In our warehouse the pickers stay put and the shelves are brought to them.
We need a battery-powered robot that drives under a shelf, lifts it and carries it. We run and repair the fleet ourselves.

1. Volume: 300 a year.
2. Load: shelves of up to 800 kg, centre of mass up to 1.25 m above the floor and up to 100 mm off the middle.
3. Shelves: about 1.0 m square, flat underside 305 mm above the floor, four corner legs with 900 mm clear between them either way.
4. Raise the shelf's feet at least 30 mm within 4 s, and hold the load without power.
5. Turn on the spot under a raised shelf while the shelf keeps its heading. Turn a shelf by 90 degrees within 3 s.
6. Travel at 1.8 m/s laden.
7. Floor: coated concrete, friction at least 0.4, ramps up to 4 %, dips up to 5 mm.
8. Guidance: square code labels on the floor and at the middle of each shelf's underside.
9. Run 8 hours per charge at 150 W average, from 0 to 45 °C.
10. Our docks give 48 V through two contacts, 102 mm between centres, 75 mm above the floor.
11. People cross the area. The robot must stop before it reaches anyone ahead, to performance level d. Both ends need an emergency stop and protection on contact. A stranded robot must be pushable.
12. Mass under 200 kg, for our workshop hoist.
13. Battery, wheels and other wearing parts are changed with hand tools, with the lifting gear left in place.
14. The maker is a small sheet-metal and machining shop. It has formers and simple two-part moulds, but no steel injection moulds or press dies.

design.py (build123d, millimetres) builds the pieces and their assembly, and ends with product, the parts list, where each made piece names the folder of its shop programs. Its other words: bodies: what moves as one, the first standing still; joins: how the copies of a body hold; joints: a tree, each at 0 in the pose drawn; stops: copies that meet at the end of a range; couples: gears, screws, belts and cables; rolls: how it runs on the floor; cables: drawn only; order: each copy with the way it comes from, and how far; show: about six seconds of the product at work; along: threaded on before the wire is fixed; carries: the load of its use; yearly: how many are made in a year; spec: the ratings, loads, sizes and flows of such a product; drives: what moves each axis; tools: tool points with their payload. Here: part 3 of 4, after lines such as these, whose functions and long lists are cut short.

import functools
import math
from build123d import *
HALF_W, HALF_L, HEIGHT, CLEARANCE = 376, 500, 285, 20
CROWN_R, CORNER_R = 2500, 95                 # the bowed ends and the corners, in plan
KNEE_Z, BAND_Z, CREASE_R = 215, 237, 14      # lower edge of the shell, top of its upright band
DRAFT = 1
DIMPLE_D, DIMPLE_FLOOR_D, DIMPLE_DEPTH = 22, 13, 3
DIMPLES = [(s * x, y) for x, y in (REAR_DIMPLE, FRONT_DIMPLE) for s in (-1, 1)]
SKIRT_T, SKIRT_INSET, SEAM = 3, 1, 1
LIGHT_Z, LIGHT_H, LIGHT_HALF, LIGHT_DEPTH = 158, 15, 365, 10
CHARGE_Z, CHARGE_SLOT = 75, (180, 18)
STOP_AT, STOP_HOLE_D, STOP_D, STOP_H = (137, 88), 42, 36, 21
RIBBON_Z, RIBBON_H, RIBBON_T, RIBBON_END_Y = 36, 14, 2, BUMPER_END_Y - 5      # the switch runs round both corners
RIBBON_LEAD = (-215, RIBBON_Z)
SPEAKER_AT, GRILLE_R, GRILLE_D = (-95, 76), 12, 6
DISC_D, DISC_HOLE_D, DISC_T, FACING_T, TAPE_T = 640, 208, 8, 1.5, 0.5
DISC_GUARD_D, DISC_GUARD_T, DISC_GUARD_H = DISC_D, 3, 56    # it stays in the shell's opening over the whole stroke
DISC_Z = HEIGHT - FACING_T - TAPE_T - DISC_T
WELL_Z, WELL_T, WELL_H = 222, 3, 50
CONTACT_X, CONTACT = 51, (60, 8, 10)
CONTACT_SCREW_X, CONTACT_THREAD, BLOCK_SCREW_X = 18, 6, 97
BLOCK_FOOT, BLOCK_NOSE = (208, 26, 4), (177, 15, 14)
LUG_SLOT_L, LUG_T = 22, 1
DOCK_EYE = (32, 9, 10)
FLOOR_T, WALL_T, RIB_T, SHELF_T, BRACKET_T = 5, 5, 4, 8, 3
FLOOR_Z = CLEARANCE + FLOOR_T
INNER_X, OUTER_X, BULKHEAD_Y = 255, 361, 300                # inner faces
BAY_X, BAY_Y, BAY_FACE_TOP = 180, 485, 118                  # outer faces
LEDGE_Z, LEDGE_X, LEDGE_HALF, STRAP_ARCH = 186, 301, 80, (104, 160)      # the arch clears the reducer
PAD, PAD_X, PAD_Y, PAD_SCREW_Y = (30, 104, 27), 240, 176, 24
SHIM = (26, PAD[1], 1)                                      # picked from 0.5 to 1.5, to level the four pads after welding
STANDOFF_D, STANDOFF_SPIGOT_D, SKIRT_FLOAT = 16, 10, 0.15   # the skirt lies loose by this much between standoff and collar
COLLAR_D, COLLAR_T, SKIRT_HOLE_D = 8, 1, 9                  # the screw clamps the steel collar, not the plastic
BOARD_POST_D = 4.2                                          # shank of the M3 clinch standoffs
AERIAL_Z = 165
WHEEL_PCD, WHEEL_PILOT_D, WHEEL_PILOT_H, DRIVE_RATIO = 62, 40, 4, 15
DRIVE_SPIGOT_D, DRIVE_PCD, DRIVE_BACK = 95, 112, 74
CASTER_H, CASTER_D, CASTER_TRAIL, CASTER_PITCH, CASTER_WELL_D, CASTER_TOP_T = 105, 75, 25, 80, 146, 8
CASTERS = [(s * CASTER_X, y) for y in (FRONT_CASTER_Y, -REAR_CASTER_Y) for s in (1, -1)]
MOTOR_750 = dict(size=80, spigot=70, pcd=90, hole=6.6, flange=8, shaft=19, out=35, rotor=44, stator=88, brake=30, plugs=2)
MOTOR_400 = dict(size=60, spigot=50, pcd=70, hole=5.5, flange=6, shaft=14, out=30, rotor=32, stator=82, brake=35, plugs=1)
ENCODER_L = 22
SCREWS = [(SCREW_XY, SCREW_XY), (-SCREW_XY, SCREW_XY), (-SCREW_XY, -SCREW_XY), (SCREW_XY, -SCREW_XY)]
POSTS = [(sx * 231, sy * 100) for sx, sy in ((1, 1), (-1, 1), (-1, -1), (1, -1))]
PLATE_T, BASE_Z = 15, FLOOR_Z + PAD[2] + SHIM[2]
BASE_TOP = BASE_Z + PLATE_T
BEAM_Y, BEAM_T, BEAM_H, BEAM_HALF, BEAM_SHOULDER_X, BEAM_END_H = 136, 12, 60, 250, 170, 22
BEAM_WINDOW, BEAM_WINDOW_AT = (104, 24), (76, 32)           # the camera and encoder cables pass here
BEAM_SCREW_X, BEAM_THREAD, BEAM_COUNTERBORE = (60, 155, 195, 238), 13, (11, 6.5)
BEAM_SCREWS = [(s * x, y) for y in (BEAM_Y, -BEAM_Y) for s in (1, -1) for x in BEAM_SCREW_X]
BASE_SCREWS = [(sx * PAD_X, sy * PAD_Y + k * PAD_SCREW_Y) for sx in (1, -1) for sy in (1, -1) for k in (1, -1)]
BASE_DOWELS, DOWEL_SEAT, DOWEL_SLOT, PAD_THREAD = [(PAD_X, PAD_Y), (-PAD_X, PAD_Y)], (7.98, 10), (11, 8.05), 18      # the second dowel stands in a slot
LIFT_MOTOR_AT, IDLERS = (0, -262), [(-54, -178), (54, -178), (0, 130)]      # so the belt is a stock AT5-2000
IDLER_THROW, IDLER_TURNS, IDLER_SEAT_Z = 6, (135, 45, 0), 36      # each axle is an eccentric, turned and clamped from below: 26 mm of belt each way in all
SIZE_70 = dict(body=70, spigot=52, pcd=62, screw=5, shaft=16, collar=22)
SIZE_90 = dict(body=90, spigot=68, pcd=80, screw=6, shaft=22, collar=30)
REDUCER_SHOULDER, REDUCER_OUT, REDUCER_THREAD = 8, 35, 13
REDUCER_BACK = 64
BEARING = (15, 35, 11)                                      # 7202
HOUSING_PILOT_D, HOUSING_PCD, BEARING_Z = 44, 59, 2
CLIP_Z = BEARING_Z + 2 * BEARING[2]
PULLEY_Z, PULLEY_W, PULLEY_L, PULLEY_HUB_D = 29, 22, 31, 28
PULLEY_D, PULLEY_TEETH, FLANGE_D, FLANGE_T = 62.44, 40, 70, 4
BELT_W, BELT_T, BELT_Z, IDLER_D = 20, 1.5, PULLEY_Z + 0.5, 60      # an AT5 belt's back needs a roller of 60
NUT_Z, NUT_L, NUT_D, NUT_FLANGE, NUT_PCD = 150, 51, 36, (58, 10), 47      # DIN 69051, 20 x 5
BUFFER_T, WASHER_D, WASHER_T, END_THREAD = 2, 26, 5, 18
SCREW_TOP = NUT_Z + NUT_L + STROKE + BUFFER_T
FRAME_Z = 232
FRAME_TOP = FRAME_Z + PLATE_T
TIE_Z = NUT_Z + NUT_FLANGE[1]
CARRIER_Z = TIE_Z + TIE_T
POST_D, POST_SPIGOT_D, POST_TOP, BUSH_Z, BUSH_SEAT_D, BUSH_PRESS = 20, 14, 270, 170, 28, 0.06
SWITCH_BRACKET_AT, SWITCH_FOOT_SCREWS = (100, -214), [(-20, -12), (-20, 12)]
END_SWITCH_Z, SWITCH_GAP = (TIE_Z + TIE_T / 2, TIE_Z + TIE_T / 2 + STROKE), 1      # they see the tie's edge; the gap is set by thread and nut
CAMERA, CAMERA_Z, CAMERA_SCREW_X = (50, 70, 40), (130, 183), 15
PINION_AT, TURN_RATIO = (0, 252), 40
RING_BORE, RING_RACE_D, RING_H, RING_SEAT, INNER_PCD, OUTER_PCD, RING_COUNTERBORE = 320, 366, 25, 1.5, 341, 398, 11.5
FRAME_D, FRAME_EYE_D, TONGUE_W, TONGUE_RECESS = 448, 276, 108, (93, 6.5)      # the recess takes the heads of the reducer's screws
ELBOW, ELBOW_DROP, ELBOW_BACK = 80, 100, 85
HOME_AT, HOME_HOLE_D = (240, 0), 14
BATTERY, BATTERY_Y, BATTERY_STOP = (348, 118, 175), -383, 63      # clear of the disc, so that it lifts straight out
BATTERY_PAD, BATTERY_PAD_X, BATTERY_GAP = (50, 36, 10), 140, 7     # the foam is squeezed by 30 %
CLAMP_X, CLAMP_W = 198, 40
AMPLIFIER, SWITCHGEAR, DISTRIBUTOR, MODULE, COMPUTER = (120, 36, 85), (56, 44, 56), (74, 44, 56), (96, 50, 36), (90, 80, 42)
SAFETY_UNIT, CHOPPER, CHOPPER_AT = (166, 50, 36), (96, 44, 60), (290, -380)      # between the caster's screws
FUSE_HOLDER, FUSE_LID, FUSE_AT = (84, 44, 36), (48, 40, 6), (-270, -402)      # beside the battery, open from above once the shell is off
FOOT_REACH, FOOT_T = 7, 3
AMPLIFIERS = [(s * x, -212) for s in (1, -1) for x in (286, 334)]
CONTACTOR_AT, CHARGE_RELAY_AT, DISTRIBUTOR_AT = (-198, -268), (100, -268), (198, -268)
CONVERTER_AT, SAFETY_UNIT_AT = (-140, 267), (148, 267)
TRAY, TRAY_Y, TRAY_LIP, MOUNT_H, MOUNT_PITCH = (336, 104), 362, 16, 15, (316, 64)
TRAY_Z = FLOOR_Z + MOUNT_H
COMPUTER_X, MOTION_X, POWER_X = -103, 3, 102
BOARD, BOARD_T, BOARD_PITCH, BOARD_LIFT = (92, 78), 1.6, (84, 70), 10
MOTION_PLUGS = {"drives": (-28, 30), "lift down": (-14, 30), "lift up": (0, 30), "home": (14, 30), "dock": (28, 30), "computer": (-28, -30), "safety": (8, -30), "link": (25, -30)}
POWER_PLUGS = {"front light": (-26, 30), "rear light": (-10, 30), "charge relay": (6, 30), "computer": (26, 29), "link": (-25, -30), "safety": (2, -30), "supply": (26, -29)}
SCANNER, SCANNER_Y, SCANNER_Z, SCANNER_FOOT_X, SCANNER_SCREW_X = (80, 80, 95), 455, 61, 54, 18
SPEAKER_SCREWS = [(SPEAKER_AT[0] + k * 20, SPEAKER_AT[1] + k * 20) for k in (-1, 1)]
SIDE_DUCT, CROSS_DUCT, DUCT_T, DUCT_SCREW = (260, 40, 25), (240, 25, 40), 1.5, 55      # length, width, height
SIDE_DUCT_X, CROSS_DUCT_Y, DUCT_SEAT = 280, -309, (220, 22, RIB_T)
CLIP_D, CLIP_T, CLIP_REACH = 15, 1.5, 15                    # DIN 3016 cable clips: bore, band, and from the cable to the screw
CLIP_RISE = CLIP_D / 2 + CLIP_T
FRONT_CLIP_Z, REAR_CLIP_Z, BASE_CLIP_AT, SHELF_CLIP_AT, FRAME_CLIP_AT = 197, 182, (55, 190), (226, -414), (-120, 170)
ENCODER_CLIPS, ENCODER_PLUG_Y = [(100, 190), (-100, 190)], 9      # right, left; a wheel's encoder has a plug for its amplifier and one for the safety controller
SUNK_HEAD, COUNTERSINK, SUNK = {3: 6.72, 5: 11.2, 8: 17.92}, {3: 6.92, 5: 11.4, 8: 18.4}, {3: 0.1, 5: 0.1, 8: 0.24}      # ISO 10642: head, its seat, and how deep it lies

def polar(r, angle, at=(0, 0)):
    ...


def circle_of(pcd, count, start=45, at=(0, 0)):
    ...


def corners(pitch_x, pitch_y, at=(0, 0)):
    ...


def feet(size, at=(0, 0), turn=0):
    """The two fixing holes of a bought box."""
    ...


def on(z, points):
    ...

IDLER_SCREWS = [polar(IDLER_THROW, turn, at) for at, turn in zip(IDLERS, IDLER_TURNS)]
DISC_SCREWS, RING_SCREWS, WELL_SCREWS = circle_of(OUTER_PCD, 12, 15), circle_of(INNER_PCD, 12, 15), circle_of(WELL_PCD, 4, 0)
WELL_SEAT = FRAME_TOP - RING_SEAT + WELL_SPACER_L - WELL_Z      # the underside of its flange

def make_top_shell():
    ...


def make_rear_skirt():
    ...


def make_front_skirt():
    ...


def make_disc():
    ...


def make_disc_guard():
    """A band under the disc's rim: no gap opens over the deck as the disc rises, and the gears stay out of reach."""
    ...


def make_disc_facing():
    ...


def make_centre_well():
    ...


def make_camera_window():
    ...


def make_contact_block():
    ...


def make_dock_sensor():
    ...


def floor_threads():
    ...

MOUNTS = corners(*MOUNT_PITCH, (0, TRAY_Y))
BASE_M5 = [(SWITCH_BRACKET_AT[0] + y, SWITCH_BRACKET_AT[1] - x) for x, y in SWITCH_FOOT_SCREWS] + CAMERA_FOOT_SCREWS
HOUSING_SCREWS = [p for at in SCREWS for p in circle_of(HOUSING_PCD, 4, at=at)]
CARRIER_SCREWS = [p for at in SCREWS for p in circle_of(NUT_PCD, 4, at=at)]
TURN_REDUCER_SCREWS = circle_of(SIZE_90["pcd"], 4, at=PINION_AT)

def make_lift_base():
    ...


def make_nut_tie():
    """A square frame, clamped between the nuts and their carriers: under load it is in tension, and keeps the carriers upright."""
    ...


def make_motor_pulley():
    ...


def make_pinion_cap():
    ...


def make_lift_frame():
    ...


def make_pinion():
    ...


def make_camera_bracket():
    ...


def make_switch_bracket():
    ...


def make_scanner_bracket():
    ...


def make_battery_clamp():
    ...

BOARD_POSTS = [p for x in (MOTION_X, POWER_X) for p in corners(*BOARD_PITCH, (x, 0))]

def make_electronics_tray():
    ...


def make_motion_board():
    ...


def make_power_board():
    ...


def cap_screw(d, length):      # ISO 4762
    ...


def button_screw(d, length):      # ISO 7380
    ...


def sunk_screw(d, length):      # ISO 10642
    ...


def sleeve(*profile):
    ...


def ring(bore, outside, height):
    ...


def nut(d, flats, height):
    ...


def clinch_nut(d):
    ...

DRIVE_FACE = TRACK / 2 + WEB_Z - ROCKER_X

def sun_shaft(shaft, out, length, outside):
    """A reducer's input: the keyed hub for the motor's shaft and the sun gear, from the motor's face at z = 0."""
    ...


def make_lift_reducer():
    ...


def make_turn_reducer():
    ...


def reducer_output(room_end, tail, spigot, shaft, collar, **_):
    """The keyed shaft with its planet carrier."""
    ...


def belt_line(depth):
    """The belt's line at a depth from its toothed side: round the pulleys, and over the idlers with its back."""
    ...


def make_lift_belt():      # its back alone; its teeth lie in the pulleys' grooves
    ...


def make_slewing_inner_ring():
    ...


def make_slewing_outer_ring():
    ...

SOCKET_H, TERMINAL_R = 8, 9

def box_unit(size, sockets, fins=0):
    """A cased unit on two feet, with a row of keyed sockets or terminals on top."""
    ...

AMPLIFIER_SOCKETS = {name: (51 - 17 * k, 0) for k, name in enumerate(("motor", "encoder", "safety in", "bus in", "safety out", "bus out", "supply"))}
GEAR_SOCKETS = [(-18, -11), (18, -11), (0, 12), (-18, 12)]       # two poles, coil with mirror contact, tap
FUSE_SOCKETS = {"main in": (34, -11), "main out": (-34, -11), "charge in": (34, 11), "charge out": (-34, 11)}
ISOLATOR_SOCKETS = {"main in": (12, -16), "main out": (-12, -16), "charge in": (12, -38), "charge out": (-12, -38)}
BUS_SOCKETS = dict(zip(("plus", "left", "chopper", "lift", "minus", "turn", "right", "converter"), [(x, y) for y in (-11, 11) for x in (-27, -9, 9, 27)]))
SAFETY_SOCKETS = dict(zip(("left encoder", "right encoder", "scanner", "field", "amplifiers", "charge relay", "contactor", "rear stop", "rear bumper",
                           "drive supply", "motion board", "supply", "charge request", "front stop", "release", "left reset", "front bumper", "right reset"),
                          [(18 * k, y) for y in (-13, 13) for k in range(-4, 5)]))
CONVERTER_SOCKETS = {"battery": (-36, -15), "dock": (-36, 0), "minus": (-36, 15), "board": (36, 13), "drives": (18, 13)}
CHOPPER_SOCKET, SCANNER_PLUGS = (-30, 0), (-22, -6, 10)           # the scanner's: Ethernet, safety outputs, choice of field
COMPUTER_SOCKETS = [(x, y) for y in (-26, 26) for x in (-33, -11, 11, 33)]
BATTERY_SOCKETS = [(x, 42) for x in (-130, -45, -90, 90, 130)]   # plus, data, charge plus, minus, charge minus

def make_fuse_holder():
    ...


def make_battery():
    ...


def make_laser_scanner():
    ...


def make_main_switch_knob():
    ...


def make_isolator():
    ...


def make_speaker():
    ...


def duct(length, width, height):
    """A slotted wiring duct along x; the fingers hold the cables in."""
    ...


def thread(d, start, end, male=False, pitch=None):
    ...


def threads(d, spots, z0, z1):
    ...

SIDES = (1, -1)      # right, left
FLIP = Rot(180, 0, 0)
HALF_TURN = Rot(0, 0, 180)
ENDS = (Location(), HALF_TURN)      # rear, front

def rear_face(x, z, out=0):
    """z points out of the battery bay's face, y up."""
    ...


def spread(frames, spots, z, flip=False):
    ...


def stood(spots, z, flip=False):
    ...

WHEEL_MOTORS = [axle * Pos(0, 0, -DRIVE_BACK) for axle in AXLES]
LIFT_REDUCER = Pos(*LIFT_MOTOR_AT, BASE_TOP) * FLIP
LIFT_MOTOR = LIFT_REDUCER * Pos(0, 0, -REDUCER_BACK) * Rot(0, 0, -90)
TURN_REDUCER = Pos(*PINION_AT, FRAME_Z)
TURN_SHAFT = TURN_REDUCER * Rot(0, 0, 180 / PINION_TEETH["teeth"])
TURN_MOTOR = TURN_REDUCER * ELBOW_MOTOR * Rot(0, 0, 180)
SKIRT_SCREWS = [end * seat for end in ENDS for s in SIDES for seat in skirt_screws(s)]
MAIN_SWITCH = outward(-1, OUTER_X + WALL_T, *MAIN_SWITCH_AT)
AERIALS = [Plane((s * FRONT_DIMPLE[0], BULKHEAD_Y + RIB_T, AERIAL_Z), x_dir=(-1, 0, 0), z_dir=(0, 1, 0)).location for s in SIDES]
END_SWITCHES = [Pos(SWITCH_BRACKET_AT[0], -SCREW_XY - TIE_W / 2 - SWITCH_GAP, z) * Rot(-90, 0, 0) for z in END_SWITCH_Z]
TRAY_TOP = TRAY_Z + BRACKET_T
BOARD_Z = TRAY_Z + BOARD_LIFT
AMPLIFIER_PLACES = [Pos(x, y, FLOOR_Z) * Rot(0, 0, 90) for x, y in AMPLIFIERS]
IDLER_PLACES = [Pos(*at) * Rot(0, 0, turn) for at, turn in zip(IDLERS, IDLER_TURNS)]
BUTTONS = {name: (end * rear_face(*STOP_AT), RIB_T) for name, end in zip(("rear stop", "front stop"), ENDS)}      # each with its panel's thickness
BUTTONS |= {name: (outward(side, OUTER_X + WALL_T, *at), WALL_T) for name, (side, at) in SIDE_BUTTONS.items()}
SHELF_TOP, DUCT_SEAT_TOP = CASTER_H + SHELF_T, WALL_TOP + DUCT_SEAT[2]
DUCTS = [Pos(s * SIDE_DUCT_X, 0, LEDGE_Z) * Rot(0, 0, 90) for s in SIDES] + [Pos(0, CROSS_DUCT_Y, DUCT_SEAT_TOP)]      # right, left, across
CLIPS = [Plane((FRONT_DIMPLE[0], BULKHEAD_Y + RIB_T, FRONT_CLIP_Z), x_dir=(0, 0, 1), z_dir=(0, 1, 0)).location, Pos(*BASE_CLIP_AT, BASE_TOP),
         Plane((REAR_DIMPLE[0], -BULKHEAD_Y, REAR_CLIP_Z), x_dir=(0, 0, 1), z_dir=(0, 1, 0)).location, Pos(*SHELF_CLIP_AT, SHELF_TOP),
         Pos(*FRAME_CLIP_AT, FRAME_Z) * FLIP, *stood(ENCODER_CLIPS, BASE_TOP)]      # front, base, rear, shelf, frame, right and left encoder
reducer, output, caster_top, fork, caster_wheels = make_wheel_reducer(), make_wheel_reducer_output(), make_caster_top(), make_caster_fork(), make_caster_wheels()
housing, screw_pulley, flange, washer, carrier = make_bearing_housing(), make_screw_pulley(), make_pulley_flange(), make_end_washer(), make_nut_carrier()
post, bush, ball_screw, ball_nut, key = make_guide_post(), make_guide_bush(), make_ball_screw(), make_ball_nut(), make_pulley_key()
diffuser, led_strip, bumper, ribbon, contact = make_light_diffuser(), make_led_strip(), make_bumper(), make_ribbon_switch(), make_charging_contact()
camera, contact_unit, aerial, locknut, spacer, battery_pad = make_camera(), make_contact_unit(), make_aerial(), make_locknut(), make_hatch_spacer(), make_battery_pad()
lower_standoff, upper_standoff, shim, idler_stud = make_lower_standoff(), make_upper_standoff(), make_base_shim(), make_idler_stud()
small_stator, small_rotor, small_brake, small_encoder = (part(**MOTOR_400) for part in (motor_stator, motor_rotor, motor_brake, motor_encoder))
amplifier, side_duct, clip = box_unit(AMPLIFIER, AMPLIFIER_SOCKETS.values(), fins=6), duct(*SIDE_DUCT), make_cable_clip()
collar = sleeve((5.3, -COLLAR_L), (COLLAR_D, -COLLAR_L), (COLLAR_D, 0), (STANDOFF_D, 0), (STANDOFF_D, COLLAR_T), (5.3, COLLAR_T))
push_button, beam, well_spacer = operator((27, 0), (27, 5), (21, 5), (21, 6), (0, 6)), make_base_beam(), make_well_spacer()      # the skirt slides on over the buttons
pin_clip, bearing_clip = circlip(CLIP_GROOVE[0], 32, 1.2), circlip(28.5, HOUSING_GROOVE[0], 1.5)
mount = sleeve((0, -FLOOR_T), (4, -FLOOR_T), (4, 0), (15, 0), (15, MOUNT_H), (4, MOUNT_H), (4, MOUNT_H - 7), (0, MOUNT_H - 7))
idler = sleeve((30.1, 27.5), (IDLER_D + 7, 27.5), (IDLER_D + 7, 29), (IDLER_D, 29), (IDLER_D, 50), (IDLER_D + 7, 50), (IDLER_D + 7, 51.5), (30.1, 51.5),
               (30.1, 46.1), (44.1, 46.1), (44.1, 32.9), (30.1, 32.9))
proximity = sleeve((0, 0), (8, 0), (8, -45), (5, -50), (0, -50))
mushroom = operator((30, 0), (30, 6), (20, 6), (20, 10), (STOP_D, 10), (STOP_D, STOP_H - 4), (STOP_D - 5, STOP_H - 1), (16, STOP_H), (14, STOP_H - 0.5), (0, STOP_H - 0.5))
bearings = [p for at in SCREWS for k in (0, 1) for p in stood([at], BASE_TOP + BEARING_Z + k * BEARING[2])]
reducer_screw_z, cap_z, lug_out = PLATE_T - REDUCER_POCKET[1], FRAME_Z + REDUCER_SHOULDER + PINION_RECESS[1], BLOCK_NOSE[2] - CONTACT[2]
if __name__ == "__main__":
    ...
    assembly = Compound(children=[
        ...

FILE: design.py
        *[Pos(x, y - CASTER_TRAIL, CASTER_D / 2) * Rot(0, 90, 0) * caster_wheels for x, y in CASTERS],  # Caster wheel
        *[place * cap_screw(8, 16) for at in CASTERS for place in stood(corners(CASTER_PITCH, CASTER_PITCH, at), CASTER_H - CASTER_TOP_T, True)],  # Caster screw
        # the lift's fixed side
        *[place * shim for place in stood(corners(2 * PAD_X, 2 * PAD_Y), BASE_Z - SHIM[2])],  # Base shim
        Pos(0, 0, BASE_Z) * make_lift_base(),  # Lift base-1
        *[place * sleeve((0, 0), (6.4, 0), (8, 0.8), (8, 19.2), (6.4, 20), (0, 20)) for place in stood(BASE_DOWELS, BASE_Z - 9)],  # Base dowel
        *[place * cap_screw(8, 30) for place in stood(BASE_SCREWS, BASE_TOP)],  # Base screw
        *[Pos(0, y, BASE_TOP) * Rot(90, 0, 0) * beam for y in (BEAM_Y, -BEAM_Y)],  # Base beam
        *[place * cap_screw(6, 20) for place in stood(BEAM_SCREWS, BASE_Z + BEAM_COUNTERBORE[1], True)],  # Beam screw
        *[place * housing for place in stood(SCREWS, BASE_TOP)],  # Bearing housing
        *[place * cap_screw(6, 20) for place in stood(HOUSING_SCREWS, BASE_TOP + 10)],  # Housing screw
        *[place * ring(24.1, BEARING[1], BEARING[2]) for place in bearings],  # Screw bearing outer ring
        *[place * ring(BEARING[0], 24, BEARING[2]) for place in bearings],  # Screw bearing inner ring
        *[place * bearing_clip for place in stood(SCREWS, BASE_TOP + CLIP_Z + 0.05)],  # Bearing circlip
        *[place * ball_screw for place in stood(SCREWS, 0)],  # Ball screw
        *[place * locknut for place in stood(SCREWS, BASE_TOP + BEARING_Z - 8)],  # Locknut
        *[place * key for place in stood(SCREWS, PULLEY_Z + PULLEY_L / 2)],  # Pulley key
        *[place * screw_pulley for place in stood(SCREWS, PULLEY_Z)],  # Screw pulley
        Pos(*LIFT_MOTOR_AT, PULLEY_Z) * make_motor_pulley(),  # Motor pulley-1
        *[place * flange for place in stood(SCREWS + [LIFT_MOTOR_AT], PULLEY_Z, True)],  # Pulley flange
        *[place * sunk_screw(5, 16) for place in stood(SCREWS + [LIFT_MOTOR_AT], PULLEY_Z - FLANGE_T + SUNK[5], True)],  # Pulley screw
        *[place * ring(19.5, WASHER_D, BUFFER_T) for place in stood(SCREWS, SCREW_TOP - BUFFER_T)],  # Lift buffer
        *[place * ring(19.5, 32, BUFFER_T) for place in stood(POSTS, BUSH_Z - BUFFER_T)],  # Post buffer
        *[place * washer for place in stood(SCREWS, SCREW_TOP) + stood(POSTS, BASE_Z, True)],  # End washer
        *[place * button_screw(8, 20) for place in stood(SCREWS, SCREW_TOP + WASHER_T) + stood(POSTS, BASE_Z - WASHER_T, True)],  # End screw
        *[place * post for place in stood(POSTS, BASE_TOP)],  # Guide post
        *[place * idler_stud for place in IDLER_PLACES],  # Idler stud
        *[place * idler for place in stood(IDLERS, 0)],  # Idler
        *[place * cap_screw(8, 30) for place in stood(IDLER_SCREWS, IDLER_SEAT_Z, True)],  # Idler screw
        Pos(0, 0, BELT_Z) * make_lift_belt(),  # Lift belt-1
        LIFT_REDUCER * make_lift_reducer(),  # Lift reducer-1
        LIFT_REDUCER * reducer_output(-22, -24, **SIZE_70),  # Lift reducer output-1
        LIFT_MOTOR * sun_shaft(14, 30, REDUCER_BACK - 24.2, 26),  # Lift reducer input-1
        *[place * cap_screw(5, 16) for place in spread([LIFT_REDUCER], circle_of(SIZE_70["pcd"], 4), reducer_screw_z)],  # Reducer screw
        LIFT_MOTOR * small_stator,  # Lift motor-1
        LIFT_MOTOR * small_rotor,  # Lift motor rotor-1
        LIFT_MOTOR * Pos(0, 0, -MOTOR_400["stator"]) * small_brake,  # Lift motor brake-1
        LIFT_MOTOR * Pos(0, 0, -MOTOR_400["stator"] - MOTOR_400["brake"]) * small_encoder,  # Lift motor encoder-1
        *[place * cap_screw(5, 16) for place in spread([LIFT_MOTOR, TURN_MOTOR], circle_of(MOTOR_400["pcd"], 4), -MOTOR_400["flange"], True)],  # Motor screw
        Pos(*SWITCH_BRACKET_AT, BASE_TOP) * Rot(0, 0, -90) * make_switch_bracket(),  # Switch bracket-1
        *[place * proximity for place in END_SWITCHES + [Pos(*HOME_AT, DISC_Z - SWITCH_GAP)]],  # Proximity switch
        *[place * nut(8, 13, 4) for place in [Pos(*SWITCH_BRACKET_AT, z) * Rot(-90, 0, 0) for z in END_SWITCH_Z] + [Pos(*HOME_AT, FRAME_TOP)]],  # Switch nut
        Pos(0, 0, BASE_TOP) * make_camera_bracket(),  # Camera bracket-1
        *[place * cap_screw(5, 16) for place in stood(BASE_M5, BASE_TOP + BRACKET_T)],  # Bracket screw
        *[place * camera for place in (Pos(0, 0, CAMERA_Z[0]) * Rot(0, 180, 0), Pos(0, 0, CAMERA_Z[1]))],  # Code camera
        *[Location((s * CAMERA_SCREW_X, CAMERA[1] / 2 + BRACKET_T, z), (-90, 0, 0)) * cap_screw(4, 8) for z in CAMERA_Z for s in SIDES],  # Camera screw
        # what rises and turns
        *[place * ball_nut for place in stood(SCREWS, NUT_Z)],  # Ball nut
        *[place * carrier for place in stood(SCREWS, CARRIER_Z)],  # Nut carrier
        Pos(0, 0, TIE_Z) * make_nut_tie(),  # Nut tie-1
        *[place * cap_screw(6, 25) for place in stood(CARRIER_SCREWS, NUT_Z, True)],  # Nut screw
        Pos(0, 0, FRAME_Z) * make_lift_frame(),  # Lift frame-1
        *[place * cap_screw(6, 25) for place in stood(CARRIER_SCREWS, FRAME_TOP)],  # Frame screw
        *[place * bush for place in stood(POSTS, BUSH_Z)],  # Guide bush
        Pos(0, 0, FRAME_TOP - RING_SEAT) * make_slewing_inner_ring(),  # Slewing bearing inner ring-1
        Pos(0, 0, DISC_Z - RING_H) * make_slewing_outer_ring(),  # Slewing bearing gear ring-1
        *[place * cap_screw(8, 25) for place in stood(RING_SCREWS, FRAME_TOP - RING_SEAT + RING_H - RING_COUNTERBORE)],  # Ring screw
        *[place * well_spacer for place in stood(WELL_SCREWS, WELL_Z + WELL_SEAT, True)],  # Well spacer
        Pos(0, 0, WELL_Z) * make_centre_well(),  # Centre well-1
        Pos(0, 0, WELL_Z + WELL_T) * make_camera_window(),  # Camera window-1
        *[place * cap_screw(4, 8) for place in stood(WELL_SCREWS, WELL_Z + WELL_SEAT + WELL_T)],  # Well screw
        TURN_REDUCER * make_turn_reducer(),  # Turn reducer-1
        TURN_SHAFT * reducer_output(-50, 13.2 - ELBOW_DROP, **SIZE_90),  # Turn reducer output-1
        TURN_MOTOR * sun_shaft(14, 30, ELBOW_BACK + 10, 26),  # Turn reducer input-1
        *[place * cap_screw(6, 20) for place in stood(TURN_REDUCER_SCREWS, FRAME_TOP - TONGUE_RECESS[1])],  # Turn reducer screw
        TURN_MOTOR * small_stator,  # Turn motor-1
        TURN_MOTOR * small_rotor,  # Turn motor rotor-1
        TURN_MOTOR * Pos(0, 0, -MOTOR_400["stator"]) * small_brake,  # Turn motor brake-1
        TURN_MOTOR * Pos(0, 0, -MOTOR_400["stator"] - MOTOR_400["brake"]) * small_encoder,  # Turn motor encoder-1
        TURN_SHAFT * Pos(0, 0, REDUCER_SHOULDER) * make_pinion(),  # Pinion-1
        Pos(*PINION_AT, cap_z) * make_pinion_cap(),  # Pinion cap-1
        Pos(*PINION_AT, cap_z + FLANGE_T - SUNK[5]) * sunk_screw(5, 16),  # Pinion screw-1
        Pos(0, 0, DISC_Z) * make_disc(),  # Disc-1
        Pos(0, 0, DISC_Z - DISC_GUARD_H) * make_disc_guard(),  # Disc guard-1
        *[place * sunk_screw(8, 20) for place in stood(DISC_SCREWS, DISC_Z + DISC_T - SUNK[8])],  # Disc screw
        Pos(0, 0, DISC_Z + DISC_T) * ring(DISC_HOLE_D + 2, DISC_D - 2, TAPE_T),  # Facing tape-1
        Pos(0, 0, HEIGHT - FACING_T) * make_disc_facing(),  # Disc facing-1
        # supply and controls
        Pos(0, BATTERY_Y, FLOOR_Z) * make_battery(),  # Battery-1
        *[Pos(s * BATTERY_PAD_X, BATTERY_Y, FLOOR_Z + BATTERY[2] + BATTERY_GAP / 2) * battery_pad for s in SIDES],  # Battery pad
        Pos(0, BATTERY_Y, CASTER_H + SHELF_T) * make_battery_clamp(),  # Battery clamp-1
        *[Pos(s * CLAMP_X, BATTERY_Y, CASTER_H + SHELF_T + BRACKET_T) * cap_screw(6, 10) for s in SIDES],  # Clamp screw
        *[place * amplifier for place in AMPLIFIER_PLACES],  # Servo amplifier
        Pos(*FUSE_AT, SHELF_TOP) * make_fuse_holder(),  # Fuse holder-1
        *[place * cap_screw(4, 8) for place in stood(feet(FUSE_HOLDER, FUSE_AT), SHELF_TOP + FOOT_T)],  # Holder screw
        Pos(*CONTACTOR_AT, FLOOR_Z) * box_unit(SWITCHGEAR, GEAR_SOCKETS),  # Contactor-1
        Pos(*CHARGE_RELAY_AT, FLOOR_Z) * box_unit(SWITCHGEAR, GEAR_SOCKETS),  # Charge relay-1
        Pos(*DISTRIBUTOR_AT, FLOOR_Z) * box_unit(DISTRIBUTOR, BUS_SOCKETS.values()),  # Distribution block-1
        Pos(*CONVERTER_AT, FLOOR_Z) * box_unit(MODULE, CONVERTER_SOCKETS.values(), fins=2),  # Converter-1
        Pos(*SAFETY_UNIT_AT, FLOOR_Z) * box_unit(SAFETY_UNIT, SAFETY_SOCKETS.values()),  # Safety controller-1
        Pos(*CHOPPER_AT, SHELF_TOP) * box_unit(CHOPPER, [CHOPPER_SOCKET], fins=4),  # Brake chopper-1

        *[place * cap_screw(4, 8) for place in stood(feet(CHOPPER, CHOPPER_AT), SHELF_TOP + FOOT_T)],  # Chopper screw
        *[place * side_duct for place in DUCTS[:2]],  # Side duct
        DUCTS[2] * duct(*CROSS_DUCT),  # Cross duct-1
        *[place * button_screw(5, 8) for place in spread(DUCTS, [(-DUCT_SCREW, 0), (DUCT_SCREW, 0)], DUCT_T)],  # Duct screw
        *[place * clip for place in CLIPS],  # Cable clip
        *[place * button_screw(5, 8) for place in spread(CLIPS, [(CLIP_REACH, 0)], CLIP_T)],  # Clip screw
        *[place * cap_screw(4, 8) for place in stood(floor_threads(), FLOOR_Z + FOOT_T)],  # Floor screw
        *[place * mount for place in stood(MOUNTS, FLOOR_Z)],  # Tray mount
        Pos(0, TRAY_Y, TRAY_Z) * make_electronics_tray(),  # Electronics tray-1
        *[place * cap_screw(4, 8) for place in stood(MOUNTS, TRAY_TOP)],  # Tray screw
        Pos(COMPUTER_X, TRAY_Y, TRAY_TOP) * box_unit(COMPUTER, COMPUTER_SOCKETS, fins=3),  # Computer-1
        *[place * clinch_nut(4) for place in stood(feet(COMPUTER, (COMPUTER_X, TRAY_Y)), TRAY_Z, True)],  # Computer nut
        *[place * cap_screw(4, 8) for place in stood(feet(COMPUTER, (COMPUTER_X, TRAY_Y)), TRAY_TOP + FOOT_T)],  # Computer screw
        *[Pos(x, TRAY_Y + y, TRAY_Z) * ring(3, BOARD_POST_D, BOARD_LIFT) for x, y in BOARD_POSTS],  # Board standoff
        Pos(MOTION_X, TRAY_Y, BOARD_Z) * make_motion_board(),  # Motion board-1
        Pos(POWER_X, TRAY_Y, BOARD_Z) * make_power_board(),  # Power board-1
        *[Pos(x, TRAY_Y + y, BOARD_Z + BOARD_T) * cap_screw(3, 6) for x, y in BOARD_POSTS],  # Board screw
        Pos(0, SCANNER_Y, FLOOR_Z) * make_scanner_bracket(),  # Scanner bracket-1
        Pos(0, SCANNER_Y, SCANNER_Z) * make_laser_scanner(),  # Laser scanner-1
        *[Pos(s * SCANNER_SCREW_X, SCANNER_Y, SCANNER_Z - BRACKET_T) * FLIP * cap_screw(4, 8) for s in SIDES],  # Scanner screw
        *[end * rear_face(*STOP_AT) * mushroom for end in ENDS],  # Emergency stop button
        *[BUTTONS[name][0] * push_button for name in ("right reset", "left reset")],  # Reset button
        BUTTONS["release"][0] * push_button,  # Brake release button-1
        *[face * Pos(0, 0, -panel) * contact_unit for face, panel in BUTTONS.values()],  # Button contact unit
        MAIN_SWITCH * make_main_switch_knob(),  # Main switch knob-1
        MAIN_SWITCH * Pos(0, 0, -WALL_T) * make_isolator(),  # Main switch-1
        HALF_TURN * rear_face(*SPEAKER_AT, -RIB_T) * make_speaker(),  # Speaker-1
        *[HALF_TURN * rear_face(*at) * cap_screw(4, 8) for at in SPEAKER_SCREWS],  # Speaker screw
        *[place * aerial for place in AERIALS],  # Aerial
        *[place * Pos(0, 0, -RIB_T) * FLIP * nut(6, 10, 5.2) for place in AERIALS],  # Aerial nut
        rear_face(0, CHARGE_Z) * make_contact_block(),  # Contact block-1
        *[rear_face(s * CONTACT_X, CHARGE_Z, BLOCK_NOSE[2] - CONTACT[2]) * FLIP * contact for s in SIDES],  # Charging contact
        *[rear_face(s * CONTACT_X + k * CONTACT_SCREW_X, CHARGE_Z) * FLIP * cap_screw(4, 8) for s in SIDES for k in SIDES],  # Contact screw
        *[rear_face(s * CONTACT_X, CHARGE_Z, lug_out) * FLIP * ring(4.3, 7.6, LUG_T) for s in SIDES],  # Cable lug
        *[rear_face(s * CONTACT_X, CHARGE_Z, lug_out - LUG_T) * FLIP * cap_screw(4, 6) for s in SIDES],  # Terminal screw
        rear_face(0, CHARGE_Z, BLOCK_NOSE[2] - DOCK_EYE[2]) * make_dock_sensor(),  # Dock sensor-1
        *[rear_face(s * BLOCK_SCREW_X, CHARGE_Z, BLOCK_FOOT[2]) * cap_screw(4, 8) for s in SIDES],  # Block screw
        # covers
        Location() * make_rear_skirt(),  # Rear skirt-1
        HALF_TURN * make_front_skirt(),  # Front skirt-1
        *[end * Pos(0, 0, LIGHT_Z - LIGHT_H / 2) * diffuser for end in ENDS],  # Light diffuser
        *[end * Pos(0, 0, LIGHT_Z - 5) * led_strip for end in ENDS],  # LED strip
        *[end * ribbon for end in ENDS],  # Bumper switch
        *[end * bumper for end in ENDS],  # Bumper
        *[place * Pos(0, 0, SKIRT_FLOAT) * collar for place in SKIRT_SCREWS],  # Skirt collar
        *[place * Pos(0, 0, SKIRT_FLOAT + COLLAR_T) * button_screw(5, 12) for place in SKIRT_SCREWS],  # Skirt screw
        Location() * make_top_shell(),  # Top shell-1
        *[place * button_screw(5, 12) for place in stood(DIMPLES, HEIGHT - DIMPLE_DEPTH)],  # Shell screw
    ])


# ================================================================ the harness
def cable(d, colour, way, body=None, tail=()):
    """A cable along straight runs with rounded corners. Its tail moves with another body."""
    stations = [("chassis", Vector(p)) for p in way] + [(body, Vector(p)) for p in tail]
    runs = [b - a for (_, a), (_, b) in zip(stations, stations[1:])]
    wanted = [0] + [3.6 * d * math.tan(math.radians(a.get_angle(b)) / 2) for a, b in zip(runs, runs[1:])] + [0]
    room = [min(1, (run.length - 1) / (wanted[k] + wanted[k + 1])) for k, run in enumerate(runs)]
    through = [(*stations[0], runs[0])]
    for k, (owner, corner) in enumerate(stations[1:-1], 1):
        tangent = wanted[k] * min(room[k - 1], room[k])
        through += [(owner, corner + run.normalized() * side * tangent, run) for side, run in ((-1, runs[k - 1]), (1, runs[k]))]
    through.append((*stations[-1], runs[-1]))
    return {"d": d, "finish": f"{colour} rubber",
            "through": [[owner, [round(v, 1) for v in at], [round(v, 3) for v in run.normalized()]] for owner, at, run in through]}


def sockets(at, size, spots, z=FLOOR_Z):
    places = lambda spots: on(z + size[2] + SOCKET_H, [(at[0] + x, at[1] + y) for x, y in spots])
    return dict(zip(spots, places(spots.values()))) if isinstance(spots, dict) else places(spots)


def rise(start, z, *way):
    """Up from a socket, and on at that height."""
    return [start] + on(z, [start[:2], *way])


def drop(z, end, *way):
    return rise(end, z, *way[::-1])[::-1]


def arch(start, z, end, *way):
    return rise(start, z, *way) + drop(z, end)


def place(frame, *at):
    return tuple((frame * Pos(*at)).position)


def in_duct(k, across, up, before=20, beyond=20):
    """A lane of the k-th duct. In the side ducts it runs from the front to the rear, in the cross duct from the right to the left."""
    half = (SIDE_DUCT, SIDE_DUCT, CROSS_DUCT)[k][0] / 2
    return [place(DUCTS[k], x, across, up) for x in (half + before, -half - beyond)]


def in_clip(k, across, up, before=20, beyond=20):
    """A lane of the k-th clip, along its own y."""
    return [place(CLIPS[k], across, y, CLIP_RISE + up) for y in (-before, beyond)]


def end_wall(x, z, inset):
    """How far out the skirt's bowed end lies there."""
    inset += (z - KNEE_Z) * math.tan(math.radians(DRAFT))
    return HALF_L - CROWN_R + math.sqrt((CROWN_R - inset) ** 2 - x ** 2)


def harness():
    """Long runs lie in the three ducts and seven clips, clear of the screws and under the disc's guard."""
    main, charge, tap = 7, 6, 3.5                      # single cores of 10, 6 and 1.5 mm2
    heavy_feed, light_feed = 10.5, 7                   # 2 x 4 and 2 x 1.5 mm2
    heavy_motor, light_motor = 12, 9                   # 3 x 4 and 3 x 1.5 mm2, each with the brake's pair
    stop_chain, lead, signal, coax = 6.5, 5, 3.5, 2    # the chain: ten cores of 0.25 and 0.5 mm2
    RIGHT, LEFT, ACROSS = range(3)
    FRONT, BASE, REAR, SHELF, FRAME, ENCODER = range(6)
    lug_z = FLOOR_Z + BATTERY[2] + 5                   # lugs lie flat on the posts: the outer two lead sideways, the others forward
    data, charge_plus, minus = ((x, BATTERY_Y + y + TERMINAL_R, lug_z) for x, y in BATTERY_SOCKETS[1:4])
    plus, charge_minus = ((x + math.copysign(TERMINAL_R, x), BATTERY_Y + y, lug_z) for x, y in BATTERY_SOCKETS[::4])
    contactor, relay = (sockets(at, SWITCHGEAR, GEAR_SOCKETS) for at in (CONTACTOR_AT, CHARGE_RELAY_AT))
    fuse = sockets(FUSE_AT, FUSE_HOLDER, FUSE_SOCKETS, SHELF_TOP)
    bus, converter = sockets(DISTRIBUTOR_AT, DISTRIBUTOR, BUS_SOCKETS), sockets(CONVERTER_AT, MODULE, CONVERTER_SOCKETS)
    safety, computer = sockets(SAFETY_UNIT_AT, SAFETY_UNIT, SAFETY_SOCKETS), sockets((COMPUTER_X, TRAY_Y), COMPUTER, COMPUTER_SOCKETS, TRAY_TOP)
    chopper = sockets(CHOPPER_AT, CHOPPER, [CHOPPER_SOCKET], SHELF_TOP)[0]
    right, lift, left, turn = (sockets(at, AMPLIFIER, {name: (y, x) for name, (x, y) in AMPLIFIER_SOCKETS.items()}) for at in AMPLIFIERS)
    motion, board = ({name: (x0 + x, TRAY_Y + y, BOARD_Z + BOARD_T) for name, (x, y) in plugs.items()} for x0, plugs in ((MOTION_X, MOTION_PLUGS), (POWER_X, POWER_PLUGS)))
    isolator = {name: place(MAIN_SWITCH, x, 23 + SOCKET_H, z - WALL_T) for name, (x, z) in ISOLATOR_SOCKETS.items()}
    buttons = {name: place(face, 0, 19, -25 - panel) for name, (face, panel) in BUTTONS.items()}
    scanner = [[(SCANNER[0] / 2 + out, SCANNER_Y + y, SCANNER_Z + 35) for out in (SOCKET_H, SOCKET_H + 20)] for y in SCANNER_PLUGS]

    def motor(frame, size, stator, brake, **_):
        return place(frame, 0, size / 2 + 10, 14 - stator), place(frame, 0, size / 2 + 10, -stator - brake - ENCODER_L / 2)

    def from_board(start, k, z, beyond):
        """From a board's plug through the front clip into the k-th of seven lanes on the right duct's floor."""
        clip = in_clip(FRONT, *(polar(4.2, (270, 210, 330, 0, 150, 30, 90)[k]) if k != 3 else (0, 0)), 30, 30)
        lane = in_duct(RIGHT, 8 - 4 * k, 6.5, 120, beyond)
        return rise(start, z) + clip + [(lane[0][0], *clip[1][1:])] + lane

    def round_battery(across, up, y):
        """From behind the battery, forward through the clip on the right caster shelf."""
        return in_clip(SHELF, across, up, SHELF_CLIP_AT[1] - y, 18)

    def from_contact(x, across, y):
        way = round_battery(across, -1.5, y)
        return [(x, LUG_T - BAY_Y, CHARGE_Z), (x, y, CHARGE_Z), (x, *way[0][1:])] + way

    cables = [      # 48 V
        cable(main, "red", [plus] + drop(lug_z, fuse["main in"], (-205, plus[1]))),
        cable(main, "red", arch(fuse["main out"], 202, isolator["main in"])),
        cable(main, "red", rise(isolator["main out"], 218, (-262, -310)) + drop(200, contactor[0])),
        cable(main, "red", rise(bus["plus"], 137) + in_duct(ACROSS, 7, 8, 8, 8) + drop(137, contactor[1])),
        cable(main, "black", [minus] + drop(lug_z, bus["minus"], (minus[0], -305), (160, -305))),
        cable(heavy_feed, "orange", arch(bus["right"], 157, right["supply"])),
        cable(light_feed, "orange", arch(bus["lift"], 142, lift["supply"], (295, -288))),
        cable(heavy_feed, "orange", rise(bus["chopper"], 160, (262, -287)) + drop(222, chopper, (280, -325))),
        cable(heavy_feed, "orange", rise(bus["left"], 150) + in_duct(ACROSS, -5.5, 10, 2, 125) + drop(166, left["supply"])),
        cable(light_feed, "orange", rise(bus["turn"], 166, (150, -275)) + in_duct(ACROSS, -6, 19, 5, 125) + drop(176, turn["supply"], (-300, -290))),
        cable(charge, "red", from_contact(CONTACT_X, 3, -462) + [(235, -330, 140), (235, -290, 168)] + drop(168, relay[1], (225, -240), (150, -240))),
        cable(charge, "red", [charge_plus] + drop(lug_z, fuse["charge in"], (charge_plus[0], -312), (-228, -312))),
        cable(charge, "red", arch(fuse["charge out"], 196, isolator["charge in"])),
        cable(charge, "red", rise(isolator["charge out"], 197, (-280, -330)) + in_duct(ACROSS, -5, 33, -100, 110)[::-1] + drop(190, relay[0], (66, -314))),
        cable(charge, "black", from_contact(-CONTACT_X, -3, -453) + [(223, -350, 150), (215, *charge_minus[1:]), charge_minus])]
    taps = {"battery": rise(contactor[3], 186), "dock": rise(relay[3], 170, (122, -262), (140, -290)) + in_duct(ACROSS, 2, 28, 8, 115),
            "minus": rise(bus["converter"], 142, (222, -235)) + [(175, -235, 150), (160, -265, 176)] + in_duct(ACROSS, 2, 32, 15, 115)}
    for k, (name, start) in enumerate(taps.items()):
        lane, end = in_duct(LEFT, -16 + 4 * k, 6.5, 30, 50 + 8 * k)[::-1], converter[name]
        cables.append(cable(tap, "black" if name == "minus" else "red", start + lane + [(lane[1][0], end[1], lane[1][2]), (-238, end[1], 150)] + drop(84 + 4 * k, end, (-238, end[1]))))

    # motors and encoders
    for s, amplifier, frame, side in zip(SIDES, (right, left), WHEEL_MOTORS, SIDE_NAMES):
        phases, (x, _, z) = motor(frame, **MOTOR_750)      # all three pass under the nut tie
        cables += [cable(heavy_motor, "orange", rise(amplifier["motor"], 166) + [(s * 205, -130, 146), (s * 150, -121, 146)], f"{side} rocker", drop(220, phases)),
                   cable(lead, "green", rise(amplifier["encoder"], 142) + [(s * 215, -146, 132), (s * 150, -134, 136), (s * 85, -105, 150)], f"{side} rocker", drop(180, (x, -ENCODER_PLUG_Y, z)))]
        clip = in_clip(ENCODER + (s < 0), 0, 0, 20, 20)
        beam = on(BASE_TOP + BEAM_WINDOW_AT[1] - 4, [(clip[0][0], 152), (clip[0][0], 105)])
        way = rise(safety[f"{side} encoder"], 92) + ([(100, 228, 92)] if s > 0 else [(45, 236, 80), (-100, 226, 77)]) + clip[::-1][s < 0:] + beam
        cables.append(cable(lead, "yellow", way, f"{side} rocker", drop(180, (x, ENCODER_PLUG_Y, z), (s * 80, 55))))
    phases, encoder = motor(LIFT_MOTOR, **MOTOR_400)
    cables += [cable(light_motor, "orange", rise(lift["motor"], 179, (355, -215), (310, -291)) + in_clip(REAR, -3, 0, 30, 40)[::-1] + [(90, *phases[1:]), phases]),
               cable(lead, "green", rise(lift["encoder"], 188, (345, -215), (305, -288)) + in_clip(REAR, 4.5, 0, 40, 40)[::-1] + [(100, -280, 190), (75, *encoder[1:]), encoder])]
    phases, encoder = motor(TURN_MOTOR, **MOTOR_400)      # the S from the duct's top to the frame's clip takes the stroke, between tie and frame and 145 or more from the middle
    for name, d, colour, z, lane, back, y, at, tail in (("motor", light_motor, "orange", 182, 3, -232, 20, 2.7, drop(212, phases)),
                                                        ("encoder", lead, "green", 168, 13, -220, 30, -4.6, drop(200, encoder, (-165, 228)))):
        x, high, clip = -SIDE_DUCT_X - lane, LEDGE_Z + SIDE_DUCT[2] + 8, in_clip(FRAME, at, 0, 30 + at, 20)[::-1]
        way = rise(turn[name], z, (x - 62, back), (x, back)) + in_duct(LEFT, lane, 9.5, -220, 25)[::-1] + on(high, [(x, -35), (x, y)])
        cables.append(cable(d, colour, way, "lift frame", [(clip[0][0], y + 70, clip[0][2])] + clip[1:] + tail))

    # 24 V, and the stop circuit
    strip = lambda x: end_wall(x, LIGHT_Z, SKIRT_INSET + LIGHT_DEPTH + 2)
    ribbon = lambda s, z: [(-s * RIBBON_LEAD[0], s * y, h) for y, h in ((end_wall(*RIBBON_LEAD, SKIRT_INSET), RIBBON_Z), (470, RIBBON_Z), (470, z))]
    from_safety = lambda name, across, up, beyond: rise(safety[name], LEDGE_Z + up, (SIDE_DUCT_X - across, 232 - across)) + in_duct(RIGHT, across, up, 20, beyond)
    light_x = board["front light"][0]
    cables += [
        cable(lead, "grey", rise(converter["board"], 96, (-104, 314)) + drop(118, board["supply"], (-60, 314), (60, 314))),
        cable(lead, "grey", arch(converter["drives"], 88, safety["drive supply"], (-122, 311), (76, 311))),
        cable(lead, "grey", arch(board["computer"], 122, computer[7], (110, 406), (-45, 406))),
        cable(lead, "grey", arch(board["link"], 90, motion["link"])),
        cable(signal, "grey", arch(board["safety"], 90, safety["supply"])),
        cable(signal, "grey", rise(board["front light"], LIGHT_Z, (light_x, strip(light_x)))),
        cable(signal, "grey", from_board(board["rear light"], 6, 196, 150) + [(296, -430, 192), (270, -450, LIGHT_Z), (270, -strip(270), LIGHT_Z)]),
        cable(signal, "grey", arch(board["charge relay"], 98, safety["charge request"])),
        cable(signal, "yellow", from_safety("charge relay", 14.5, 15, 75) + on(184, [(240, -226), (160, -226)]) + drop(130, relay[2], (128, -236))),
        cable(lead, "yellow", from_safety("contactor", 1, 15, 100) + [(225, -266, 201), (170, -266, 186)] + in_duct(ACROSS, 7.5, 15, 8, 8) + drop(150, contactor[2])),
        cable(stop_chain, "yellow", from_safety("amplifiers", 14.5, 6.5, 20) + drop(178, right["safety in"])),
        cable(stop_chain, "yellow", arch(right["safety out"], 144, lift["safety in"])),
        cable(stop_chain, "yellow", rise(lift["safety out"], 165, (270, -315)) + in_duct(ACROSS, -6, 26, 60, 125) + drop(178, left["safety in"], (-245, -215))),
        cable(stop_chain, "yellow", arch(left["safety out"], 144, turn["safety in"])),
        cable(signal, "yellow", from_safety("rear stop", -4, 15, 150) + [(229, -330, 168)] + round_battery(-3.6, 4, -456)[::-1] + drop(126, buttons["rear stop"])),
        cable(signal, "yellow", from_safety("rear bumper", -8, 15, 150) + [(238, -330, 178)] + round_battery(3.6, 4, -470)[::-1] + ribbon(-1, 126)[::-1]),
        cable(signal, "yellow", arch(buttons["front stop"], 150, safety["front stop"], (-110, 368), (66, 348), (104, 288))),
        cable(signal, "yellow", rise(buttons["release"], 180, (-200, 366)) + drop(144, safety["release"], (-150, 372), (180, 362), (188, 296))),
        cable(signal, "yellow", rise(buttons["left reset"], 180, (-200, 376)) + drop(144, safety["left reset"], (-150, 378), (188, 368), (194, 300))),
        cable(signal, "yellow", rise(buttons["right reset"], 180, (245, 340)) + drop(150, safety["right reset"])),
        cable(signal, "yellow", ribbon(1, 104) + [(188, 470, 104), (196, 420, 136)] + drop(136, safety["front bumper"], (202, 330))),
        cable(lead, "yellow", scanner[1] + [(84, 420, 130)] + drop(134, safety["scanner"], (84, 296))),
        cable(lead, "yellow", scanner[2] + [(100, 430, 118), (100, 400, 134)] + drop(140, safety["field"], (100, 290))),
        cable(signal, "yellow", arch(motion["safety"], 98, safety["motion board"], (80, 316)))]

    # CAN bus, sensors, aerials, and the strap that bonds the tray across its rubber mounts
    cables += [
        cable(signal, "green", arch((*MOUNTS[1], TRAY_TOP + 4), 64, (-SCANNER_FOOT_X, SCANNER_Y, FLOOR_Z + FOOT_T + 4), (MOUNTS[1][0], 428), (-SCANNER_FOOT_X, 428))),
        cable(signal, "violet", arch(motion["computer"], 115, computer[3])),
        cable(signal, "violet", from_board(motion["drives"], 4, 166, 20) + drop(168, right["bus in"], (298, -190))),
        cable(signal, "violet", arch(right["bus out"], 133, lift["bus in"])),
        cable(signal, "violet", rise(lift["bus out"], 150, (265, -307)) + in_duct(ACROSS, 1.5, 21, 60, 115) + drop(160, left["bus in"], (-250, -230))),
        cable(signal, "violet", arch(left["bus out"], 133, turn["bus in"])),
        cable(signal, "violet", rise(turn["bus out"], 160, (-300, -300), (-240, -319)) + [(-150, -319, 185), (-80, -312, 195), (data[0], -305, lug_z), data]),
        cable(signal, "black", from_board(motion["dock"], 5, 202, 155) + [(250, -305, 160), (234, -340, 152)] + round_battery(0, 5.2, -463)[::-1]
              + [(0, -463, 127), (0, -463, CHARGE_Z), (0, -BAY_Y - BLOCK_NOSE[2] + DOCK_EYE[2], CHARGE_Z)])]
    for name, switch, k, z, up in (("lift down", END_SWITCHES[0], 3, 178, -5.4), ("lift up", END_SWITCHES[1], 2, 200, 5.4)):
        end = place(switch, 0, 0, -50)
        cables.append(cable(signal, "black", from_board(motion[name], k, z, 135 - 2 * up) + in_clip(REAR, 1.8, up, 20, 30)[::-1] + [(end[0], -272, end[2]), end]))
    home = (*HOME_AT, DISC_Z - SWITCH_GAP - 50)
    way = from_board(motion["home"], 0, 188, -210)
    cables.append(cable(signal, "black", way + on(220, [(way[-1][0], 70), (home[0], 70)]) + [(home[0], 70, 172)], "lift frame", [(*home[:2], 172), home]))
    for z, high, at, end, y in zip(CAMERA_Z, (172, CAMERA_Z[1]), (-3, 3), computer[2:0:-1], (352, 360)):
        x = BASE_CLIP_AT[0] + at
        way = on(z, [(0, -CAMERA[1] / 2 - SOCKET_H), (0, -68), (x - 5, -68)]) + on(high, [(x - 4, -25), (x, 60)]) + on(BASE_TOP + BEAM_WINDOW_AT[1] - 4, [(x, 110), (x, 150)]) + in_clip(BASE, at, 0, 18, 20)
        cables.append(cable(lead, "blue", way + drop(high - 12, end, (x, 280), (x, y), (-50, y))))
    cables += [
        cable(lead, "blue", scanner[0] + drop(114, computer[6], (68, 400), (-60, 400))),
        cable(coax, "black", [place(HALF_TURN * rear_face(*SPEAKER_AT, -RIB_T), 0, 0, -22), (-SPEAKER_AT[0], 411, SPEAKER_AT[1])] + drop(138, computer[5], (-SPEAKER_AT[0], 411), (-100, 411)))]
    for s, aerial, end, way in zip(SIDES, AERIALS, (computer[4], computer[0]), ([(-120, 420), (205, 420)], [(-205, 372)])):
        cables.append(cable(coax, "black", rise(end, AERIAL_Z, *way, (s * 205, BULKHEAD_Y - 7)) + [place(aerial, -3 * s, 0, -11)]))
    return cables


# ================================================================ the product
def made(name, material, finish, **more):
    return {name: {"folder": name.lower().replace(" ", "_"), "material": material, "finish": finish, **more}}


def bought(name, sold_as, finish, material, grams, **more):
    return {name: {"bought": sold_as, "finish": finish, "material": material, "grams": grams, **more}}


def standard(size, *names):
    return {name: {"bought": size + " with nylon locking patch" * name.endswith("screw")} for name in names}


def put(names, way=(0, 0, 1), travel=300):
    return {"put": names if isinstance(names, list) else [names], "from": list(way), "travel": travel}


def group(name, *steps):
    return {"group": name, "steps": list(steps)}


def hinge(name, base, moves, at, axis, **more):
    return {"name": name, "type": "hinge", "on": base, "moves": moves, "at": list(at), "axis": list(axis), **more}


STEEL, PLATE, ALUMINIUM, FRAME_PAINT = "mild steel S235", "structural steel S355", "aluminium 6061-T6", "dark grey paint"
WHEEL_MOTOR = "brushless servo motor 48 V 750 W, 2.4 N m, 3000 rpm, with SIL 2 sine/cosine safety encoder of two outputs and 3.2 N m spring brake for 24 V"
WHEEL_REDUCER = "planetary wheel reducer 15:1, size 90, flange output on taper roller bearings, 5 kN radial, 400 N m tilting, lip seal"
SMALL_MOTOR = "brushless servo motor 48 V 400 W, 1.27 N m, 3000 rpm, with batteryless multi-turn absolute encoder and 2 N m spring brake for 24 V"
LIFT_REDUCER_NAME = "planetary reducer 10:1, size 70, 1.05 kN radial"      # the belt loads it with 0.65 kN, and 0.8 when warm
TURN_REDUCER_NAME = "right-angle planetary reducer 40:1, size 90, 1.9 kN radial"      # the pinion loads it with 1 kN, and 1.5 at the peak
BALL_SCREW = "ball screw 20 x 5 with DIN 69051 flanged nut and wipers, ends machined"
SCREW_BEARING, IDLER = "angular contact ball bearing 7202 2RS, 15 x 35 x 11", "flanged idler pulley 60 x 21 on ball bearings, with eccentric axle for M8"
SLEWING_RING = "four-point ball slewing bearing 320 x 438, sealed, 144 outer teeth of module 3"
CASTER = "twin-wheel swivel caster, 75 mm antistatic polyurethane wheels, 105 mm high, 25 mm trail, 400 kg"
MAIN_SWITCH_NAME = "two-pole rotary battery isolator switch 60 V 100 A, 22 mm panel mount"
BARREL, PANEL_NUT = [thread(22, (0, 0, -3), (0, 0, -16), True, 1.5)], [thread(22, (0, 0, 0), (0, 0, -13.5), False, 1.5)]      # the ring nut is one with the unit behind the panel
SHAFT_END = [thread(5, (0, 0, REDUCER_OUT), (0, 0, REDUCER_OUT - 16))]
LIFT_FACE, TURN_FACE = (threads(size["screw"], circle_of(size["pcd"], 4), 0, -REDUCER_THREAD) for size in (SIZE_70, SIZE_90))

pieces = {
    **made("Top shell", "ABS", "#12aee8 plastic"), **made("Rear skirt", "ABS", "#1c1c1e plastic"), **made("Front skirt", "ABS", "#1c1c1e plastic"),
    **made("Light diffuser", "acrylic", "#ff9a55 plastic"), **made("Bumper", "foam", "black rubber"),      # skinned polyurethane foam
    **made("Disc", PLATE, "black paint"), **made("Disc guard", STEEL, "black paint"), **made("Disc facing", "PC", "#121212 plastic"),
    **made("Centre well", "ABS", "#0a0a0a plastic"), **made("Camera window", "acrylic", "clear"), **made("Floor window", "acrylic", "clear"),
    **made("Contact block", "PC-ABS V0", "#0a0a0a plastic"), **made("Charging contact", "brass C360", "nickel"),
    **made("Floor plate", PLATE, FRAME_PAINT), **made("Inner wall", PLATE, FRAME_PAINT), **made("Outer wall", PLATE, FRAME_PAINT),
    **made("Rear bulkhead", PLATE, FRAME_PAINT), **made("Front bulkhead", PLATE, FRAME_PAINT), **made("Battery bay", PLATE, FRAME_PAINT),
    **made("Control bay", PLATE, FRAME_PAINT), **made("Caster shelf", PLATE, FRAME_PAINT), **made("Gusset", PLATE, FRAME_PAINT),
    **made("Lift pad", PLATE, FRAME_PAINT), **made("Wall strap", PLATE, "zinc steel"), **made("Duct seat", PLATE, FRAME_PAINT),
    **made("Lower standoff", STEEL, FRAME_PAINT), **made("Upper standoff", STEEL, FRAME_PAINT), **made("Base shim", "stainless steel 304", "stainless steel"),
    **made("Rocker", PLATE, "zinc steel"), **made("Rocker hub", PLATE, "zinc steel"), **made("Caster plate", PLATE, "zinc steel"),
    **made("Pivot pin", "alloy steel 42CrMo4", "blackened steel"), **made("Wheel hub", "cast iron", "cast iron"),
    **made("Wheel tread", "TPU", "#8a2a1c plastic"),      # polyurethane of 95 Shore A, moulded onto the blasted and primed rim
    **made("Base beam", ALUMINIUM, "aluminium"), **made("Nut tie", PLATE, "zinc steel"),
    **made("Lift base", ALUMINIUM, "aluminium"), **made("Lift frame", ALUMINIUM, "aluminium"), **made("Bearing housing", "steel C45", "blackened steel"),
    **made("Screw pulley", ALUMINIUM, "aluminium"), **made("Motor pulley", ALUMINIUM, "aluminium"), **made("Pulley flange", PLATE, "zinc steel"),
    **made("Pinion cap", PLATE, "zinc steel"), **made("Belt hatch", "aluminium 5052-H32", "aluminium"),
    **made("End washer", PLATE, "zinc steel"), **made("Nut carrier", ALUMINIUM, "aluminium"), **made("Guide post", "steel C45", "chrome"),
    **made("Guide bush", "phosphor bronze", "bronze"), **made("Pinion", "case-hardening steel 16MnCr5", "blackened steel"),
    **made("Camera bracket", STEEL, "black paint"), **made("Switch bracket", STEEL, "zinc steel"), **made("Scanner bracket", STEEL, "black paint"),
    **made("Battery clamp", PLATE, "zinc steel"), **made("Battery pad", "foam", "black rubber"), **made("Electronics tray", "aluminium 5052-H32", "aluminium"),
    **made("Motion board", "FR4", "green"), **made("Power board", "FR4", "green"),
    **bought("Wheel motor", WHEEL_MOTOR, "black paint", "aluminium", 1700), **bought("Wheel motor rotor", WHEEL_MOTOR, "steel", "steel", 750),
    **bought("Wheel motor brake", WHEEL_MOTOR, "steel", "steel", 550), **bought("Wheel motor encoder", WHEEL_MOTOR, "black plastic", "PA6", 150),
    **bought("Wheel reducer", WHEEL_REDUCER, "aluminium", "steel", 2100, threads=threads(8, circle_of(DRIVE_PCD, 6, 0), 0, -10) + threads(6, circle_of(MOTOR_750["pcd"], 4), -DRIVE_BACK, 12 - DRIVE_BACK)),
    **bought("Wheel reducer output", WHEEL_REDUCER, "steel", "steel", 1300, threads=threads(8, circle_of(WHEEL_PCD, 6, 0), DRIVE_FACE, DRIVE_FACE - 14)),
    **bought("Wheel reducer input", WHEEL_REDUCER, "steel", "steel", 200),
    **bought("Lift motor", SMALL_MOTOR, "black paint", "aluminium", 850), **bought("Lift motor rotor", SMALL_MOTOR, "steel", "steel", 380),
    **bought("Lift motor brake", SMALL_MOTOR, "steel", "steel", 400), **bought("Lift motor encoder", SMALL_MOTOR, "black plastic", "PA6", 90),
    **bought("Lift reducer", LIFT_REDUCER_NAME, "aluminium", "steel", 830, threads=LIFT_FACE + threads(5, circle_of(MOTOR_400["pcd"], 4), -REDUCER_BACK, 12 - REDUCER_BACK)),
    **bought("Lift reducer output", LIFT_REDUCER_NAME, "steel", "steel", 330, threads=SHAFT_END), **bought("Lift reducer input", LIFT_REDUCER_NAME, "steel", "steel", 90),
    **bought("Turn motor", SMALL_MOTOR, "black paint", "aluminium", 850), **bought("Turn motor rotor", SMALL_MOTOR, "steel", "steel", 380),
    **bought("Turn motor brake", SMALL_MOTOR, "steel", "steel", 400), **bought("Turn motor encoder", SMALL_MOTOR, "black plastic", "PA6", 90),
    **bought("Turn reducer", TURN_REDUCER_NAME, "aluminium", "steel", 3200,
             threads=TURN_FACE + [thread(5, (-ELBOW_BACK, y, z), (12 - ELBOW_BACK, y, z)) for y, z in circle_of(MOTOR_400["pcd"], 4, at=(0, -ELBOW_DROP))]),
    **bought("Turn reducer output", TURN_REDUCER_NAME, "steel", "steel", 1200, threads=SHAFT_END), **bought("Turn reducer input", TURN_REDUCER_NAME, "steel", "steel", 250),
    **bought("Ball screw", BALL_SCREW, "steel", "bearing steel 100Cr6", 480, threads=threads(8, [(0, 0)], SCREW_TOP, SCREW_TOP - END_THREAD) + threads(5, [(0, 0)], PULLEY_Z + 0.5, PULLEY_Z + 16.5)
             + [thread(15, (0, 0, PULLEY_Z + PULLEY_L), (0, 0, BASE_TOP + BEARING_Z + 1), True, 1)]),
    **bought("Ball nut", BALL_SCREW, "steel", "bearing steel 100Cr6", 320),
    **bought("Screw bearing outer ring", SCREW_BEARING, "steel", "bearing steel 100Cr6", 28), **bought("Screw bearing inner ring", SCREW_BEARING, "steel", "bearing steel 100Cr6", 17),
    **bought("Locknut", "self-locking shaft nut GUK M15 x 1", "blackened steel", "steel", 20, threads=[thread(15, (0, 0, 0), (0, 0, 8), False, 1)]),
    **bought("Bearing circlip", "circlip DIN 472 35 x 1.5", "blackened steel", "spring steel", 3, flexible=True),
    **bought("Pin circlip", "circlip DIN 471 25 x 1.2", "blackened steel", "spring steel", 2, flexible=True),
    **bought("Pulley key", "parallel key DIN 6885 A 4 x 4 x 25", "steel", "steel", 3),
    **bought("Idler", IDLER, "aluminium", "aluminium", 130), **bought("Idler stud", IDLER, "steel", "steel", 170),
    **bought("Lift belt", f"toothed belt AT5, 5 mm pitch, {BELT_W} mm wide, {5 * round(belt_line(0.6).length / 5)} mm endless, steel cords", "black rubber", "TPU", 125),
    **bought("Lift buffer", "urethane buffer washer 19.5 x 26 x 2", "black rubber", "TPU", 1),
    **bought("Post buffer", "urethane buffer washer 19.5 x 32 x 2", "black rubber", "TPU", 1),
    **bought("Facing tape", "removable double-sided elastic mounting tape, 0.5 mm", "black rubber", "rubber", 110),
    **bought("Rocker buffer", "polyurethane buffer 25 x 20, 90 Shore A, M6 stud cut to 5 mm", "black rubber", "TPU", 18, threads=[thread(6, (0, 0, 0), (0, 0, -FLOOR_T), True)]),
    **bought("Pivot bush", "flanged wrapped plain bush 25 x 28 x 21.5, PTFE lined", "bronze", "bronze", 24),
